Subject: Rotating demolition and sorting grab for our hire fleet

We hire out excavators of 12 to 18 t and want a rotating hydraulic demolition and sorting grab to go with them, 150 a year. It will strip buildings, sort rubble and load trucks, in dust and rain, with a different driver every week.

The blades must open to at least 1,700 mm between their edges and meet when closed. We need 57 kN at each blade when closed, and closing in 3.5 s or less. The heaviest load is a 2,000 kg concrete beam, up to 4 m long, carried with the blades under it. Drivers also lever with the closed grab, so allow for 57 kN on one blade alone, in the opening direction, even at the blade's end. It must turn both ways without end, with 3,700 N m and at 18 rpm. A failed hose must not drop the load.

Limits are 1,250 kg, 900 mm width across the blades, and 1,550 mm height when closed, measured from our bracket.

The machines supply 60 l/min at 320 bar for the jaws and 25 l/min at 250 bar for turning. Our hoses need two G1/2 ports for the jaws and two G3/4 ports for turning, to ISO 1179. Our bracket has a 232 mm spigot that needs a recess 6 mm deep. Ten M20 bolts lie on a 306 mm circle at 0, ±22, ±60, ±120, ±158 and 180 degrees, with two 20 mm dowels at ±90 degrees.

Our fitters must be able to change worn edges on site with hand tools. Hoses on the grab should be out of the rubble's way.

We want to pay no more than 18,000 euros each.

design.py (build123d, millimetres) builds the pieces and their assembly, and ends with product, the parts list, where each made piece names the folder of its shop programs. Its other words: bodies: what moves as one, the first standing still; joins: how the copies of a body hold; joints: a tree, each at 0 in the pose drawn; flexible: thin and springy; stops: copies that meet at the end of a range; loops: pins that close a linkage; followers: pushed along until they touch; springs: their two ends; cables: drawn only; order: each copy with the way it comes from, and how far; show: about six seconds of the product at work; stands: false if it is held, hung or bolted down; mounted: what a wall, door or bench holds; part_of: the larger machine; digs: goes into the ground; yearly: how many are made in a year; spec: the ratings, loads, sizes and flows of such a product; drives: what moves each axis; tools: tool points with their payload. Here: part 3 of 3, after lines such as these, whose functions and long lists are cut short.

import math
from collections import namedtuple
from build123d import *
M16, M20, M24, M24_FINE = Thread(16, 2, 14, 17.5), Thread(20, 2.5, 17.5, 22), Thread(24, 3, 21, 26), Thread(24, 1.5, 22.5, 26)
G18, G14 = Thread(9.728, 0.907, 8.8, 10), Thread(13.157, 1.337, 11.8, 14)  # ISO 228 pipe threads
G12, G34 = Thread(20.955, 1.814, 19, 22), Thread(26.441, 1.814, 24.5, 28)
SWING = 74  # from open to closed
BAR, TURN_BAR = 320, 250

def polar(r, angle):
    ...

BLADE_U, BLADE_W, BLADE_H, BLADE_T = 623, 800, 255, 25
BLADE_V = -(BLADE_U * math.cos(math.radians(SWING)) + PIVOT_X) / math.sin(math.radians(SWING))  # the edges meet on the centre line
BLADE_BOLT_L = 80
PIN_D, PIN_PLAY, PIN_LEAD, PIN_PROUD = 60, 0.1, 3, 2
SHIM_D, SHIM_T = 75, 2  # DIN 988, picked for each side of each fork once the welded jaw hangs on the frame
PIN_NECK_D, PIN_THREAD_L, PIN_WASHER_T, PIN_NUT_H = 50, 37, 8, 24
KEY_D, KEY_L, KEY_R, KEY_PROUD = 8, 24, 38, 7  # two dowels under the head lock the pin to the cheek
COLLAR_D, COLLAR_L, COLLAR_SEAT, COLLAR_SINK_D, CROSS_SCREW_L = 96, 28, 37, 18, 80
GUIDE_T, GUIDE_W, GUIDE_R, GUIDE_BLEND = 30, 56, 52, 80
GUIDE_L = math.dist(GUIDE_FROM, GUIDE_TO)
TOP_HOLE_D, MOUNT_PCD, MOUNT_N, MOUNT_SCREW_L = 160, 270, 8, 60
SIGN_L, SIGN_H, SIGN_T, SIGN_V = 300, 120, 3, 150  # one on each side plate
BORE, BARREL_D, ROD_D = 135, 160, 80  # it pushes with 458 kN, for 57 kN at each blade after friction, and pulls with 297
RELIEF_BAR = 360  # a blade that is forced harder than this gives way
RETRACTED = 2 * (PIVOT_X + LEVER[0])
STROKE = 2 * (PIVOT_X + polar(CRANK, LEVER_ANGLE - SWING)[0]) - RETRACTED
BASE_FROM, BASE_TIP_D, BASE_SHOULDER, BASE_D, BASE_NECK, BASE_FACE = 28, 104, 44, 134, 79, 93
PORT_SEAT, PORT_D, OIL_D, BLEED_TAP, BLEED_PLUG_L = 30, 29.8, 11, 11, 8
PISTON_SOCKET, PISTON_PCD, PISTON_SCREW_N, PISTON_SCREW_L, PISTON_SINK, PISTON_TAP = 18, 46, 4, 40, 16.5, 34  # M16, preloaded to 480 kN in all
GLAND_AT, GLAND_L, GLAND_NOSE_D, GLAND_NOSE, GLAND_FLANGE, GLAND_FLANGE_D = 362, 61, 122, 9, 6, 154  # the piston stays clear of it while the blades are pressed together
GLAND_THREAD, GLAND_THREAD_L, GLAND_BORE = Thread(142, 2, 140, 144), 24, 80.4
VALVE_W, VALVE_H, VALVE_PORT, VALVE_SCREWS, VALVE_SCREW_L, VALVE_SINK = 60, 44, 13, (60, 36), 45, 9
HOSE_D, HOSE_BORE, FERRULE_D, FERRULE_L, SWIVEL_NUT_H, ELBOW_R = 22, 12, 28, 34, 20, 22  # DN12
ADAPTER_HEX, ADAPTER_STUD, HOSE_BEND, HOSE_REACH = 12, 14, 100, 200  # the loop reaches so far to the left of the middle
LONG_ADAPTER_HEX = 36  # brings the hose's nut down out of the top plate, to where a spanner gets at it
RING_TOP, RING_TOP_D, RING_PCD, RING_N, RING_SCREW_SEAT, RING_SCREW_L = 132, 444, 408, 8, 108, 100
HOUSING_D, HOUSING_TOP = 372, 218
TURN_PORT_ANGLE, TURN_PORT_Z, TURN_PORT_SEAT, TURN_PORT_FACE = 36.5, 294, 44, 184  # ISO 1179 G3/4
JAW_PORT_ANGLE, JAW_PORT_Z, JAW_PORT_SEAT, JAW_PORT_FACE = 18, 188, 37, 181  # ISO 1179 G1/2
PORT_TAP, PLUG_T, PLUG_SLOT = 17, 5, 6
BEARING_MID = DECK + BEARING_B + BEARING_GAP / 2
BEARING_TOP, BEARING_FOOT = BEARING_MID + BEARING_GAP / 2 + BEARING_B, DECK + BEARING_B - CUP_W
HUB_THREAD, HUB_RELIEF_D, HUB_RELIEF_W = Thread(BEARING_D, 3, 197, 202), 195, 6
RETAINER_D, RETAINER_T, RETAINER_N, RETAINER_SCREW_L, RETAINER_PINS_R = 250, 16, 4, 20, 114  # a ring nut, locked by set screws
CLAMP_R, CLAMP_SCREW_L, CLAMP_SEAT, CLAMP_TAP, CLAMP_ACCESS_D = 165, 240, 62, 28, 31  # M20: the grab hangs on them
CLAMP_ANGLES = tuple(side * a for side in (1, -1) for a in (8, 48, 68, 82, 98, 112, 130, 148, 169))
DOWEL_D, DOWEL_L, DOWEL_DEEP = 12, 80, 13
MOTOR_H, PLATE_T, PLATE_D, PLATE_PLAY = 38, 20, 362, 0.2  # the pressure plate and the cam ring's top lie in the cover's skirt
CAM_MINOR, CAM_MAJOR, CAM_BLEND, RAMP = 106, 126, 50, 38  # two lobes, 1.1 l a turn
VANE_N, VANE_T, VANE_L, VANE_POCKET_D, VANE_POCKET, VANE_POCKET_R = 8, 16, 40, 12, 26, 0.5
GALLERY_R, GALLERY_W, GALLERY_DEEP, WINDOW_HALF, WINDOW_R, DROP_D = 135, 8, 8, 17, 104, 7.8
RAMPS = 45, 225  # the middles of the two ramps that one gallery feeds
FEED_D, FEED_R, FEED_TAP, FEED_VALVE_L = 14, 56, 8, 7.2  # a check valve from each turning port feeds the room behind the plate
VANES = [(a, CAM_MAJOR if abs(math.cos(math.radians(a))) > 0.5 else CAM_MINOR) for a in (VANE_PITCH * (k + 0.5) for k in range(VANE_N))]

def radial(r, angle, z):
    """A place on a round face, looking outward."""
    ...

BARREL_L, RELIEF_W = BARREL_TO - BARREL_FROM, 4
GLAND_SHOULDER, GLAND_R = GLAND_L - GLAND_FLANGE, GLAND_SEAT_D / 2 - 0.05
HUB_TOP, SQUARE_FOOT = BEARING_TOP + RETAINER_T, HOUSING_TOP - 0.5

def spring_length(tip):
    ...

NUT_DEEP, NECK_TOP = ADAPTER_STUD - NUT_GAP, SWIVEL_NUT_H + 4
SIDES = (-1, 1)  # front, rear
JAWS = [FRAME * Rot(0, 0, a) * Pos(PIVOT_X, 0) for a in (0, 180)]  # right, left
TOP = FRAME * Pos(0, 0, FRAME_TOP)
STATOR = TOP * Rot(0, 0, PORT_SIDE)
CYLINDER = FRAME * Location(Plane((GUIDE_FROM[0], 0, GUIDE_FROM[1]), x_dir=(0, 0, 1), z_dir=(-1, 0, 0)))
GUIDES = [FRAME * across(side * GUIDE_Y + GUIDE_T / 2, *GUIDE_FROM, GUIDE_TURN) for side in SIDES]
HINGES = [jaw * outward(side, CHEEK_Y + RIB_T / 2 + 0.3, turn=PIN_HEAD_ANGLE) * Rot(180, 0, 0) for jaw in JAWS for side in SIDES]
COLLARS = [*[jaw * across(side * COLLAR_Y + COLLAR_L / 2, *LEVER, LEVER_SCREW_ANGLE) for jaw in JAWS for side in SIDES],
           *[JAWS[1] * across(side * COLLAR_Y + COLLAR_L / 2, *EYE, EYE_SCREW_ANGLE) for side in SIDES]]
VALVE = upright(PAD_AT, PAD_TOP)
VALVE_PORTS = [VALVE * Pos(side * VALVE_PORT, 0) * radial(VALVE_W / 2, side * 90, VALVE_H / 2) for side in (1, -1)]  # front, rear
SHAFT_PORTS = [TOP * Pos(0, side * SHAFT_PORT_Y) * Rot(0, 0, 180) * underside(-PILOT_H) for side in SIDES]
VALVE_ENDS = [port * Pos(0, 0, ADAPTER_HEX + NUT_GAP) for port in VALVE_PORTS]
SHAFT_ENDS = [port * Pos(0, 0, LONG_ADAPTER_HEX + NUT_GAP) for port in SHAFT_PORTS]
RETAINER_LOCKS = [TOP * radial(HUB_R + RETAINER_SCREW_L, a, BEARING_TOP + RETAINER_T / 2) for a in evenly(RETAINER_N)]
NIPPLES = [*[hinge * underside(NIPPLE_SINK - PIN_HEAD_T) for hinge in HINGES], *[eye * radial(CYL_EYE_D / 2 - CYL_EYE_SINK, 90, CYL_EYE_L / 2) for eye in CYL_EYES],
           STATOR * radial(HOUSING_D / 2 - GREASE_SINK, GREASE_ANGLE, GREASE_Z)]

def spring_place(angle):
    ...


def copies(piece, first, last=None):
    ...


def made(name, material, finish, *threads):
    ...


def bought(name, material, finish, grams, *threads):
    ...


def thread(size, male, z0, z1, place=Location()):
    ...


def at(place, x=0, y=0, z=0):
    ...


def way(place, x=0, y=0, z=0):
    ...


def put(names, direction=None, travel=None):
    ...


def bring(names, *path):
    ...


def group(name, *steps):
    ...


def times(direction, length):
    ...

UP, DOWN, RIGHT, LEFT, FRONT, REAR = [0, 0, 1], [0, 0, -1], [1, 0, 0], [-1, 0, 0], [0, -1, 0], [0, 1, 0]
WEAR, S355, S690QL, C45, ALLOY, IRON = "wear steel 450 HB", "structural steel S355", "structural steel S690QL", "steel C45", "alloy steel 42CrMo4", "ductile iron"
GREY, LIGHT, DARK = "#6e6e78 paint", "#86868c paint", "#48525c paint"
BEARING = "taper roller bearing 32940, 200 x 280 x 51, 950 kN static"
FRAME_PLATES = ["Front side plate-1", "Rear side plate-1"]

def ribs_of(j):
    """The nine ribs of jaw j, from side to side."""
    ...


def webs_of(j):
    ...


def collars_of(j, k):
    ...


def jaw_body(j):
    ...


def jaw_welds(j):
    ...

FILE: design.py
def jaw_order(j, name):
    """The ribs are threaded on the tubes and welded from the middle outward."""
    ribs, webs, out, forks = ribs_of(j), webs_of(j), way(JAWS[j], x=1), []
    steps = [put(f"Big tube-{j + 1}"), put(ribs[4], FRONT, 400), put(f"Small tube-{j + 1}", FRONT, 750)]
    for k, side in enumerate(SIDES):
        aside, n = way(JAWS[j], y=side), 2 * j + k + 1
        forks.append(group(f"fork {n}", put(ribs[4 + 2 * side]), put(collars_of(j, k), times(aside, -1), 40)))
        for step in range(1, 5):
            steps += [put(webs[4 + side * step - k], aside, 450), put(f"@fork {n}" if step == 2 else ribs[4 + side * step], aside, 450)]
        steps += [put(f"Stop gusset-{n}", UP, 100), put(f"Stop plate-{n}", UP, 100), put([f"Big cap-{n}", f"Small cap-{n}"], aside, 30)]
    return [*forks, group(name, *steps, put(f"Blade carrier-{j + 1}", out, 60), put(f"Backing strip-{j + 1}", out, 40),
                          *[put(copies("Pin key", 2 * n + 1, 2 * n + 2), way(HINGES[n], z=-1), 120) for n in (2 * j, 2 * j + 1)])]


def hinge_order(j):
    steps = [put([f"Pivot shim-{2 * j + n}" for n in (1, 2, 5, 6)], way(JAWS[j], x=1, z=-1), 200)]
    for n in (2 * j + 1, 2 * j + 2):
        inward, clear = way(HINGES[n - 1], z=1), way(JAWS[j], x=140, z=380)
        steps += [put(f"Main pin-{n}", times(inward, -1), 260), put(f"Grease nipple-{n}", times(inward, -1), 120),
                  bring(f"Pin washer-{n}", times(inward, PIN_THREAD_L + 1), clear), bring(f"Pin nut-{n}", times(inward, PIN_THREAD_L - PIN_WASHER_T + 1), clear)]
    return steps


def cross_screws(*numbers):
    return [bring(f"Cross screw-{n}", way(COLLARS[n - 1], x=150), way(JAWS[n > 2], x=200)) for n in numbers]


def blade_order(j):
    out, inward = way(JAWS[j], x=1), way(JAWS[j], x=-1)
    washers, bolts, nuts = [copies(name, 12 * j + 1, 12 * j + 12) for name in ("Blade washer", "Blade bolt", "Blade nut")]
    return [put(f"Blade-{j + 1}", out, 60), put(washers, inward, 100), put(bolts, inward, 160), put(nuts, out, 40)]


VANE_SPRINGS = [f"{'Vane spring' if tip == CAM_MAJOR else 'Pressed vane spring'}-{[t for _, t in VANES[:k + 1]].count(tip)}" for k, (_, tip) in enumerate(VANES)]
VANE_WAYS = [way(spring_place(a), z=1) for a, _ in VANES]
BUSH_SEATS = [("Pivot bush", copies("Pivot boss", 1, 4)), ("Eye bush", ["Cylinder eye-1", "Piston rod-1"])]
WELDS = [*jaw_welds(0), *jaw_welds(1),
         *[(side, other) for side in FRAME_PLATES for other in ("Top plate-1", "Belly plate-1", *copies("Shoulder plate", 1, 2), *copies("Stiffener", 1, 2))],
         *[("Top plate-1", other) for other in (*copies("Shoulder plate", 1, 2), *copies("Stiffener", 1, 2))],
         *[(f"Pivot boss-{k + 1}", FRAME_PLATES[k // 2]) for k in range(4)],
         *[(f"Sign-{k + 1}", side) for k, side in enumerate(FRAME_PLATES)],
         ("Cylinder base-1", "Barrel-1"), ("Cylinder eye-1", "Cylinder base-1"), ("Base port-1", "Cylinder base-1"), ("Rod port-1", "Barrel-1"),
         ("Valve pad-1", "Barrel-1"), ("Base pipe-1", "Base port-1"), ("Base pipe-1", "Valve pad-1"), ("Rod pipe-1", "Rod port-1"), ("Rod pipe-1", "Valve pad-1")]
PUSH = BAR / 10 * math.pi / 4 * BORE ** 2  # N
GRIP, PAYLOAD = 57000, 2000
JAW_MOMENT = GRIP * polar(math.hypot(BLADE_U, BLADE_V), SWING - math.degrees(math.atan2(BLADE_V, BLADE_U)))[1]  # N mm
SWEPT = 2 * MOTOR_H * math.pi * (CAM_MAJOR ** 2 - CAM_MINOR ** 2)  # mm3 a turn; the rooms under the vanes work too
MOTOR_MOMENT = SWEPT / (2 * math.pi) * TURN_BAR / 10000  # 4,400 N m, before friction
FRICTION, LEAKAGE = 0.15, 0.2  # what the motor loses of its moment and of its flow
JAW_FLOW, TURN_FLOW = 1e6, 25e6 / 60  # mm3 a second: 60 and 25 l/min
CLOSING_SPEED, OPENING_SPEED = [JAW_FLOW / (math.pi / 4 * (BORE ** 2 - d ** 2)) for d in (0, ROD_D)]


def hose(k, side):
    """From the shaft's elbow to the left, in a half turn out to the side plate, and in a quarter turn into the valve."""
    elbow, tail = SHAFT_ENDS[k], VALVE_ENDS[k]
    start, end = Vector(at(elbow, ELBOW_R + FERRULE_L, 0, NECK_TOP + ELBOW_R)), Vector(at(tail, z=NECK_TOP + FERRULE_L))
    corner = end + Vector(-HOSE_BEND, side * HOSE_BEND, 0)
    half = Vector(0, corner.Y - start.Y, corner.Z - start.Z) / 2
    centre = Vector(half.length - HOSE_REACH, start.Y, start.Z) + half
    points = [("frame", start, LEFT), ("frame", centre - half, LEFT), ("frame", centre + Vector(LEFT) * half.length, half.normalized()), ("frame", centre + half, RIGHT),
              ("barrel", corner, RIGHT), ("barrel", end, way(tail, z=-1))]
    return {"d": HOSE_D, "finish": "black rubber", "through": [[body, list(point), list(heading)] for body, point, heading in points]}


product = {
    "name": "Rotating demolition and sorting grab",
    "yearly": 150,
    "pieces": {
        **dict(made(name, WEAR, GREY) for name in (
            "Front side plate", "Rear side plate", "Shoulder plate", "Belly plate", "Plain rib", "Lever rib", "Fork rib", "Cheek rib", "Wide web", "Narrow web",
            "Stop plate", "Stop gusset", "Blade carrier", "Backing strip", "Blade", "Guide bar", "Stiffener", "Big tube")),
        **dict(made(name, S355, GREY) for name in (
            "Pivot boss", "Small tube", "Big cap", "Small cap", "Pin collar",
            "Cylinder eye", "Cylinder base", "Base port", "Rod port", "Base pipe", "Rod pipe", "Valve pad")),
        **dict([
            made("Top plate", S690QL, GREY),
            made("Main pin", ALLOY, "#6e6e78 steel"), made("Cylinder pin", ALLOY, "#6e6e78 steel"), made("Bar pin", ALLOY, "#6e6e78 steel"),
            made("Barrel", S355, GREY, thread(GLAND_THREAD, False, BARREL_L - GLAND_THREAD_L, BARREL_L)),
            made("Gland", IRON, "blackened steel", thread(GLAND_THREAD, True, GLAND_SHOULDER - GLAND_THREAD_L + 1, GLAND_SHOULDER - RELIEF_W)),
            made("Piston rod", ALLOY, "chrome"), made("Piston", ALLOY, "steel"),
            made("Rotator cover", ALLOY, LIGHT), made("Pressure plate", IRON, "ground steel"), made("Cam ring", WEAR, LIGHT), made("Rotator housing", C45, DARK),
            made("Bearing housing", C45, DARK), made("Scalloped ring", IRON, LIGHT), made("Bearing spacer", S355, "steel"),
            made("Rotator shaft", ALLOY, DARK, thread(HUB_THREAD, True, BEARING_TOP, HUB_TOP)), made("Bearing retainer", ALLOY, "steel", thread(HUB_THREAD, False, 0, RETAINER_T)),
            made("Rotor", ALLOY, "ground steel"), made("Vane", "tool steel O1", "ground steel"), made("Vane spring", "spring steel", "steel"), made("Pressed vane spring", "spring steel", "steel")]),
        "Bearing inner ring": bought(BEARING, "bearing steel", "ground steel", 7000),
        "Bearing outer ring": bought(BEARING, "bearing steel", "ground steel", 2500),
        # Cap screws are class 12.9, but for the scalloped ring's plated ones, which are 8.8; blade bolts are 10.9.
        # Screws that have neither a lock nut nor a lock washer are set with threadlocker, which is not listed
        "Retainer screw": {"bought": f"ISO4026 M8x{RETAINER_SCREW_L}"},
        "Clamp screw": {"bought": f"ISO4762 M20x{CLAMP_SCREW_L}"},
        "Ring screw": {"bought": f"ISO4762 M16x{RING_SCREW_L}", "finish": "zinc steel"},
        "Mount screw": {"bought": f"ISO4762 M20x{MOUNT_SCREW_L}"},
        "Ring washer": bought("wedge-lock washer pair M16, 17 x 25.4 x 3.4", "steel", "zinc steel", 7),
        "Mount washer": bought("wedge-lock washer pair M20, 21.4 x 30.7 x 3.4", "steel", "zinc steel", 10),
        "Cross screw": {"bought": f"ISO4762 M10x{CROSS_SCREW_L}", "finish": "blackened steel"},
        "Valve screw": {"bought": f"ISO4762 M8x{VALVE_SCREW_L}"},
        "Gland screw": {"bought": "ISO4026 M8x8"},
        "Piston screw": {"bought": f"ISO4762 M16x{PISTON_SCREW_L}"},
        "Dowel": {"bought": f"ISO2338 {DOWEL_D}x{DOWEL_L}"},
        "Pin key": bought(f"hardened dowel pin {KEY_D} m6 x {KEY_L}, steel, ISO 8734", "hardened steel, 60 HRC", "ground steel", 9.5),
        "Blade bolt": {"bought": f"ISO4017 M20x{BLADE_BOLT_L}", "finish": "#45454d steel"},
        "Blade washer": {"bought": "ISO7089 M20", "finish": "#45454d steel"},
        "Blade nut": bought("all-metal lock nut ISO 7042 M20, class 10", "steel", "#45454d steel", 70, thread(M20, False, 0, 20)),
        # The main pins' nuts are tightened to 300 N m and no more, since their washers bridge the holes in the fork ribs.
        "Pin washer": bought("hardened clamping washer DIN 6340, 25 x 60 x 8", "steel", "zinc steel", 146),
        "Pin nut": bought("all-metal lock nut ISO 7042 M24, class 10", "steel", "zinc steel", 125, thread(M24, False, 0, PIN_NUT_H)),
        "Pivot bush": bought("flanged bronze bush with graphite plugs 60 x 70 x 30", "bronze", "bronze", 305),
        "Pivot shim": bought(f"shim ring {PIN_D} x {SHIM_D} x {SHIM_T}, steel, DIN 988", "steel", "steel", 25),
        "Eye bush": bought("flanged bronze bush with graphite plugs 60 x 70 x 55", "bronze", "bronze", 510),
        "Bar bush": bought("flanged bronze bush with graphite plugs 60 x 70 x 19.5", "bronze", "bronze", 220),
        "Sign": bought(f"embossed steel sign {SIGN_L} x {SIGN_H} x {SIGN_T}: LIFT HEAVY PIECES ONLY WITH THE BLADES UNDER THEM", "steel", "#c8c400 paint", 848),

        "Grease nipple": bought("cone-head lubricator G1/8, zinc plated", "zinc steel", "zinc steel", 6, thread(G18, True, -5.5, 0)),
        "Face seal": {"bought": "ORING 286x4", "material": "rubber NBR"},
        "Dirt seal": {"bought": "ORING 366x4", "material": "rubber NBR"},
        "Plate seal": {"bought": "ORING 220x4", "material": "TPU"},
        "Port seal": {"bought": "ORING 10x2.5", "material": "TPU"},
        "Gland seal": {"bought": "ORING 131x4", "material": "rubber NBR"},
        "Piston inner seal": {"bought": "ORING 79.5x3", "material": "rubber NBR"},
        "Valve seal": {"bought": "ORING 14x2.5", "material": "rubber NBR"},
        "Gland back-up ring": {**bought("scarf-cut back-up ring 131.6 x 138 x 1.5, filled PTFE", "PTFE", "white", 4.5), "flexible": True},
        "Piston back-up ring": {**bought("scarf-cut back-up ring 80 x 84.8 x 1.5, filled PTFE", "PTFE", "white", 2), "flexible": True},
        "Swivel seal": bought("rotary swivel seal 90 x 101 x 4.2, polyurethane, 400 bar", "TPU", "blue", 6.5),
        "Piston seal": bought("double-acting piston seal 135 x 120 x 6, polyurethane, 400 bar", "TPU", "blue", 18),
        "Rod seal": bought("hydraulic rod seal 80 x 95 x 10, polyurethane u-cup, 400 bar", "TPU", "blue", 20),
        "Wiper": bought("rod wiper 80 x 88 x 8, polyurethane, ISO 6195 A", "TPU", "blue", 7),
        "Rod guide ring": {**bought("slit guide ring 80 x 83 x 15, fabric-reinforced phenolic", "phenolic laminate", "brown", 7.5), "flexible": True},
        "Piston guide ring": {**bought("slit guide ring 132 x 135 x 10, fabric-reinforced phenolic", "phenolic laminate", "brown", 8), "flexible": True},
        "Turn port plug": bought("slotted protective screw plug G3/4", "HDPE", "#c8c400 plastic", 12, thread(G34, True, -12, 0)),
        "Jaw port plug": bought("slotted protective screw plug G1/2", "HDPE", "#c8c400 plastic", 8, thread(G12, True, -12, 0)),
        "Bleed plug": bought("screw plug G1/4 with captive seal, hexagon socket 6, 400 bar", "steel", "#6e6e78 steel", 14, thread(G14, True, -BLEED_PLUG_L, 0)),
        "Feed valve": bought("screw-in check valve G1/8, 700 bar, 10 l/min", "steel", "steel", 4, thread(G18, True, -FEED_VALVE_L, 0)),
        "Check valve": bought(f"double pilot-operated check valve with two vented overload reliefs set to {RELIEF_BAR} bar, flanged, G1/2, pilot ratio 4:1, 420 bar, 90 l/min", "steel", "zinc steel", 1600,
                              *[thread(G12, False, -ADAPTER_STUD - 2, 0, VALVE.inverse() * port) for port in VALVE_PORTS]),
        "Valve adapter": bought("stud adapter G1/2 to 16S with captive seal, 400 bar", "steel", "zinc steel", 105, thread(G12, True, -ADAPTER_STUD, 0), thread(M24_FINE, True, ADAPTER_HEX, ADAPTER_HEX + ADAPTER_STUD)),
        "Shaft adapter": bought("long stud adapter G3/4 to 16S with captive seal, 400 bar", "steel", "zinc steel", 300, thread(G34, True, -ADAPTER_STUD, 0),
                                thread(M24_FINE, True, LONG_ADAPTER_HEX, LONG_ADAPTER_HEX + ADAPTER_STUD)),
        "Straight hose end": bought("crimped hose end DN12, swivel nut 16S, straight, 400 bar", "steel", "zinc steel", 160, thread(M24_FINE, False, 0, NUT_DEEP)),
        "Bent hose end": bought("crimped hose end DN12, swivel nut 16S, 90 degrees, 400 bar", "steel", "zinc steel", 200, thread(M24_FINE, False, 0, NUT_DEEP)),
    },
    "bodies": {
        "stator": ["Rotator cover-1", "Pressure plate-1", "Cam ring-1", "Rotator housing-1", "Bearing housing-1", *copies("Bearing outer ring", 1, 2)],
        "frame": ["Rotator shaft-1", "Scalloped ring-1", *copies("Bearing inner ring", 1, 2), "Bearing spacer-1", "Bearing retainer-1", *copies("Retainer screw", 1, RETAINER_N), "Rotor-1", *VANE_SPRINGS,
                  *[c for name, n in (("Ring", RING_N), ("Mount", MOUNT_N)) for kind in ("screw", "washer") for c in copies(f"{name} {kind}", 1, n)],
                  *FRAME_PLATES, "Top plate-1", "Belly plate-1", *copies("Pivot boss", 1, 4), *copies("Pivot bush", 1, 8), *copies("Pivot shim", 1, 8),
                  *[c for name in ("Shoulder plate", "Stiffener", "Sign", "Shaft adapter", "Bent hose end") for c in copies(name, 1, 2)]],
        **{f"vane {k}": [f"Vane-{k}"] for k in range(1, VANE_N + 1)},
        "right jaw": jaw_body(0),
        "left jaw": jaw_body(1),
        "front guide bar": ["Guide bar-1", *copies("Bar bush", 1, 4)],
        "rear guide bar": ["Guide bar-2", *copies("Bar bush", 5, 8)],
        "barrel": ["Cylinder eye-1", "Grease nipple-5", *copies("Valve screw", 1, 4),
                   *[f"{name}-1" for name in ("Cylinder base", "Barrel", "Base port", "Rod port", "Base pipe", "Rod pipe", "Valve pad", "Gland", "Gland seal", "Gland back-up ring", "Rod guide ring", "Wiper", "Gland screw", "Check valve")],
                   *[c for name in ("Eye bush", "Bleed plug", "Rod seal", "Valve seal", "Valve adapter", "Straight hose end") for c in copies(name, 1, 2)]],
        "rod": ["Piston rod-1", "Grease nipple-6", *copies("Eye bush", 3, 4), "Piston-1", "Piston inner seal-1", *copies("Piston back-up ring", 1, 2), "Piston seal-1",
                *copies("Piston guide ring", 1, 2), *copies("Piston screw", 1, PISTON_SCREW_N)],
    },
    # Plates are joined by MAG fillets, the base's eye by one of 10 all round; the barrel by a weld through its wall; ports and pipes by TIG. Wear plate is preheated.
    # The motor's two dowels are only a light drive fit, m6 in H7, and lie shut in between blind holes
    "joins": [*[[a, b, "weld"] for a, b in WELDS],
              *[[f"{bush}-{k + 1}", seats[k // 2], "press"] for bush, seats in BUSH_SEATS for k in range(2 * len(seats))],
              *[[f"Bar bush-{k + 1}", f"Guide bar-{k // 4 + 1}", "press"] for k in range(8)], *[[dowel, "Rotator housing-1", "press"] for dowel in copies("Dowel", 1, 2)],
              *[[f"Pin key-{k + 1}", f"Cheek rib-{k // 2 + 1}", "press"] for k in range(8)]],
    "joints": [
        {"name": "rotation", "type": "hinge", "on": "stator", "moves": "frame", "at": at(TOP, z=BEARING_MID), "axis": UP},
        {"name": "right jaw", "type": "hinge", "on": "frame", "moves": "right jaw", "at": at(JAWS[0]), "axis": REAR, "range": [0, SWING]},
        {"name": "left jaw", "type": "hinge", "on": "frame", "moves": "left jaw", "at": at(JAWS[1]), "axis": FRONT, "range": [0, SWING]},
        {"name": "barrel", "type": "hinge", "on": "right jaw", "moves": "barrel", "at": at(CYLINDER), "axis": REAR},
        {"name": "stroke", "type": "slide", "on": "barrel", "moves": "rod", "at": at(CYLINDER, z=GLAND_AT), "axis": LEFT, "range": [0, STROKE]},
        *[{"name": name, "type": "hinge", "on": "right jaw", "moves": name, "at": at(guide, z=GUIDE_T / 2), "axis": REAR} for name, guide in zip(("front guide bar", "rear guide bar"), GUIDES)],
        *[{"name": f"vane {k + 1}", "type": "slide", "on": "frame", "moves": f"vane {k + 1}", "at": at(spring_place(a), z=VANE_L), "axis": VANE_WAYS[k], "range": [CAM_MINOR - tip, CAM_MAJOR - tip]}
          for k, (a, tip) in enumerate(VANES)],
    ],
    "loops": [{"between": ["rod", "left jaw"], "at": at(CYLINDER, z=RETRACTED), "axis": REAR},
              *[{"between": [name, "left jaw"], "at": at(guide, GUIDE_L, 0, GUIDE_T / 2), "axis": REAR} for name, guide in zip(("front guide bar", "rear guide bar"), GUIDES)]],
    "stops": [{"joint": "right jaw", "at": 0, "between": ["Stop plate-1", "Front side plate-1"]}, {"joint": "right jaw", "at": SWING, "between": ["Blade-1", "Blade-2"]}],
    "followers": [{"joint": f"vane {k}", "between": [f"Vane-{k}", "Cam ring-1"], "toward": 1} for k in range(1, VANE_N + 1)],
    "springs": [{"copy": VANE_SPRINGS[k], "from": ["frame", at(spring_place(a))], "to": [f"vane {k + 1}", at(spring_place(a), z=spring_length(tip))]} for k, (a, tip) in enumerate(VANES)],
    # The motor drives directly and has no brake: the excavator's valve stops it.
    # The cylinder's figures are those of closing, before friction, and its brake is the check valve
    "drives": [{"joint": "rotation", "by": ["Cam ring-1", "Rotor-1"], "rated": round((1 - FRICTION) * MOTOR_MOMENT, -2), "peak": round((1 - FRICTION) * MOTOR_MOMENT, -2),
                "speed": round((1 - LEAKAGE) * 360 * TURN_FLOW / SWEPT)},
               {"joint": "stroke", "by": ["Barrel-1", "Piston-1"], "rated": round(PUSH, -3), "peak": round(PUSH, -3), "speed": round(CLOSING_SPEED), "brake": True}],
    "tools": [{"on": f"Blade-{j + 1}", "at": at(jaw, BLADE_U, 0, BLADE_V), "payload_kg": PAYLOAD / 2} for j, jaw in enumerate(JAWS)],  # the blades share the load
    # Supply: the excavator's two auxiliary circuits; its valves and its lockout lever stop both. There are no electrics.
    #   Turning, 25 l/min, which the circuit's crossover relief valves hold to 250 bar: the G3/4 ports in the cover, the two galleries
    #   of the cam ring, the vanes. The feed valve of whichever port has the pressure lets it behind the pressure plate.
    #   Jaws, 60 l/min at 320 bar: the G1/2 ports in the housing, the swivel's two grooves, the bores in the shaft, these two hoses,
    #   the check valve, the two pipes, both ends of the barrel. The front hose opens and the rear hose closes.
    #   The valve's reliefs let an overloaded end of the barrel out into its hose, whatever pressure stands there.
    # The hoses are compact two-braid DN12 with an abrasion-proof cover, 550 long, 360 bar, least bend radius 60.
    "cables": [hose(k, side) for k, side in enumerate(SIDES)],
    "order": [
        group("front side", put("Front side plate-1"), put(copies("Pivot boss", 1, 2), FRONT, 60)),
        group("rear side", put("Rear side plate-1"), put(copies("Pivot boss", 3, 4), REAR, 60)),
        group("rotor", put("Rotor-1"), *[put(name, out, 70) for k, out in enumerate(VANE_WAYS) for name in (VANE_SPRINGS[k], f"Vane-{k + 1}")]),
        group("cam ring", put("Cam ring-1"), put("Face seal-1", DOWN, 10), put("Face seal-2", UP, 10)),
        group("cover", put("Rotator cover-1"), put(copies("Feed valve", 1, 2), DOWN, 20)),
        group("pressure plate", put("Pressure plate-1"), put(["Plate seal-1", *copies("Port seal", 1, 2)], UP, 10)),
        group("bearing housing", put("Bearing housing-1"), put("Dirt seal-1", UP, 30)),
        group("housing", put("Rotator housing-1"), put(copies("Swivel seal", 1, 3), UP, 60), put(copies("Dowel", 1, 2), UP, 30)),
        group("rotator", put("Rotator shaft-1"), put(["Bearing inner ring-1", "Bearing outer ring-1"], UP, 230), put("Bearing spacer-1", UP, 180),
              put("Scalloped ring-1", UP, 230), put(copies("Ring washer", 1, RING_N), UP, 40), put(copies("Ring screw", 1, RING_N), UP, 130),
              put("@bearing housing", UP, 220), put(["Bearing inner ring-2", "Bearing outer ring-2"], UP, 170), put("Bearing retainer-1", UP, 120),
              *[put(f"Retainer screw-{k + 1}", way(place, z=1), 30) for k, place in enumerate(RETAINER_LOCKS)],
              put("@housing", UP, 130), put("@cam ring", UP, 80), put("@rotor", UP, 80), put("@pressure plate", UP, 40), put("@cover", UP, 50),
              put(copies("Clamp screw", 1, len(CLAMP_ANGLES)), DOWN, 320),
              put("Grease nipple-7", way(NIPPLES[6], z=1), 40),
              *[put(f"{name}-{k + 1}", way(STATOR * radial(0, side * angle, 0), z=1), 40) for name, angle in (("Turn port plug", TURN_PORT_ANGLE), ("Jaw port plug", JAW_PORT_ANGLE)) for k, side in enumerate((1, -1))]),
        group("pipework", put("Valve pad-1"), put("Base pipe-1", RIGHT, 20), put("Base port-1", RIGHT, 20), put("Rod pipe-1", LEFT, 20), put("Rod port-1", LEFT, 20)),
        group("gland", put("Gland-1"), put("Rod guide ring-1", RIGHT, 30), put(copies("Rod seal", 1, 2), LEFT, 50), put("Wiper-1", LEFT, 20),
              put("Gland back-up ring-1", RIGHT, 30), put("Gland seal-1", RIGHT, 30)),
        group("piston", put("Piston-1"), put(copies("Piston back-up ring", 1, 2), LEFT, 20), put("Piston inner seal-1", LEFT, 20),
              put("Piston seal-1", RIGHT, 30), put("Piston guide ring-1", RIGHT, 20), put("Piston guide ring-2", LEFT, 20)),
        group("rod", put("Piston rod-1"), put("Eye bush-3", REAR, 60), put("Eye bush-4", FRONT, 60), put("Grease nipple-6", UP, 20),
              put("@gland", RIGHT, 340), put("@piston", RIGHT, 30), put(copies("Piston screw", 1, PISTON_SCREW_N), RIGHT, 70)),
        group("cylinder", put("Barrel-1"), put("Cylinder base-1", RIGHT, 20), put("Cylinder eye-1", RIGHT, 30), put("@pipework", UP, 50),
              put("Eye bush-1", FRONT, 60), put("Eye bush-2", REAR, 60), put("Grease nipple-5", UP, 20), put(copies("Bleed plug", 1, 2), UP, 20),
              put("@rod", LEFT, 340), put("Gland screw-1", REAR, 20), put(copies("Valve seal", 1, 2), UP, 10), put("Check valve-1", UP, 20), put(copies("Valve screw", 1, 4), UP, 60),
              put("Valve adapter-1", FRONT, 30), put("Valve adapter-2", REAR, 30)),
        *[group(f"guide bar {k + 1}", put(f"Guide bar-{k + 1}"), put([f"Bar bush-{4 * k + n}" for n in (1, 3)], REAR, 30), put([f"Bar bush-{4 * k + n}" for n in (2, 4)], FRONT, 30)) for k in range(2)],
        *jaw_order(0, "right jaw"),
        *jaw_order(1, "left jaw"),
        group("right half", put("@right jaw"), put("@cylinder", LEFT, 150), put("@guide bar 1", LEFT, 150), put("@guide bar 2", LEFT, 150), put("Cylinder pin-1", FRONT, 560), *cross_screws(1, 2)),
        put("Top plate-1"), put(copies("Stiffener", 1, 2), DOWN, 30), put("@front side", FRONT, 40), put("@rear side", REAR, 40), put("Belly plate-1", DOWN, 120),
        put("Shoulder plate-1", [1, 0, 1], 60), put("Shoulder plate-2", [-1, 0, 1], 60),
        put("Sign-1", FRONT, 40), put("Sign-2", REAR, 40),
        *[put([f"Pivot bush-{n}", f"Pivot bush-{n + 2}"], aside, 40) for n, aside in ((1, REAR), (2, FRONT), (5, REAR), (6, FRONT))],
        put("@rotator", UP, 40), *[bring(copies(name, 1, MOUNT_N), [0, 0, -200], [600, 0, 0]) for name in ("Mount washer", "Mount screw")],
        bring(copies("Shaft adapter", 1, 2), [0, 0, -90], [600, 0, 0]), bring(copies("Bent hose end", 1, 2), [0, 0, -70], [600, 0, 0]),
        bring("@right half", [20, 0, 0], [0, 0, 40], [900, 0, 0]), *hinge_order(0),
        *[bring(f"Straight hose end-{k + 1}", times(aside, ADAPTER_STUD), [-600, 0, 0]) for k, aside in enumerate((FRONT, REAR))],
        put("@left jaw", LEFT, 350), *hinge_order(1),
        put("Bar pin-1", REAR, 300), put("Bar pin-2", FRONT, 300), put("Cylinder pin-2", REAR, 560), *cross_screws(3, 4, 5, 6),
        *blade_order(0), *blade_order(1),
    ],
    "show": [{"move": {"rotation": 90}, "seconds": 1.1}, {"move": {"stroke": round(STROKE, 1)}, "seconds": round(STROKE / CLOSING_SPEED, 1)},
             {"move": {"rotation": 0}, "seconds": 1.1}, {"move": {"stroke": 0}, "seconds": round(STROKE / OPENING_SPEED, 1)}],
    "stands": False,
    "mounted": ["Rotator cover-1"],
    "part_of": "excavator",
    "digs": ["Blade-1", "Blade-2"],
    "spec": {
        "size": [None, BLADE_W, 1173],
        "grams": 1124000,
        "mates": [["Rotator cover-1", "M20"], ["Rotator cover-1", "G3/4"], ["Rotator housing-1", "G1/2"]],
        "work": [{"drive": "stroke", "by": "fluid", "out": "right jaw", "travel": SWING, "newtons": round(JAW_MOMENT, -5), "rated": round(PUSH, -3)}],
        "loads": [*[{"on": f"Blade-{j + 1}", "newtons": GRIP, "way": way(jaw * Rot(0, -SWING, 0), x=1), "at": at(jaw, BLADE_U, 0, BLADE_V)} for j, jaw in enumerate(JAWS)],
                  *[{"in": name, "bar": BAR} for name in ("Barrel-1", "Base pipe-1", "Rod pipe-1")]],
        "flows": [*[{"of": "oil", "bar": BAR, "in": at(STATOR * radial(JAW_PORT_FACE - PORT_TAP, side * JAW_PORT_ANGLE, JAW_PORT_Z)), "out": at(port, z=LONG_ADAPTER_HEX), "bore": 10}
                    for side, port in zip(SIDES, SHAFT_PORTS)],
                  *[{"of": "oil", "bar": BAR, "in": at(VALVE, side * VALVE_PORT, 0, -3), "out": at(CYLINDER, x, 0, station), "bore": 10}
                    for side, x, station in ((-1, 0, BASE_FACE - 5), (1, (BORE + ROD_D) / 4, GLAND_AT - 20))],
                  *[{"of": "oil", "bar": TURN_BAR, "in": at(STATOR * radial(TURN_PORT_FACE - PORT_TAP, side * TURN_PORT_ANGLE, TURN_PORT_Z)),
                     "out": at(STATOR * radial(CAM_MAJOR, side * RAMPS[1], HOUSING_TOP + (MOTOR_H + side * (MOTOR_H - GALLERY_DEEP)) / 2)), "bore": 7} for side in SIDES]],
    },
}
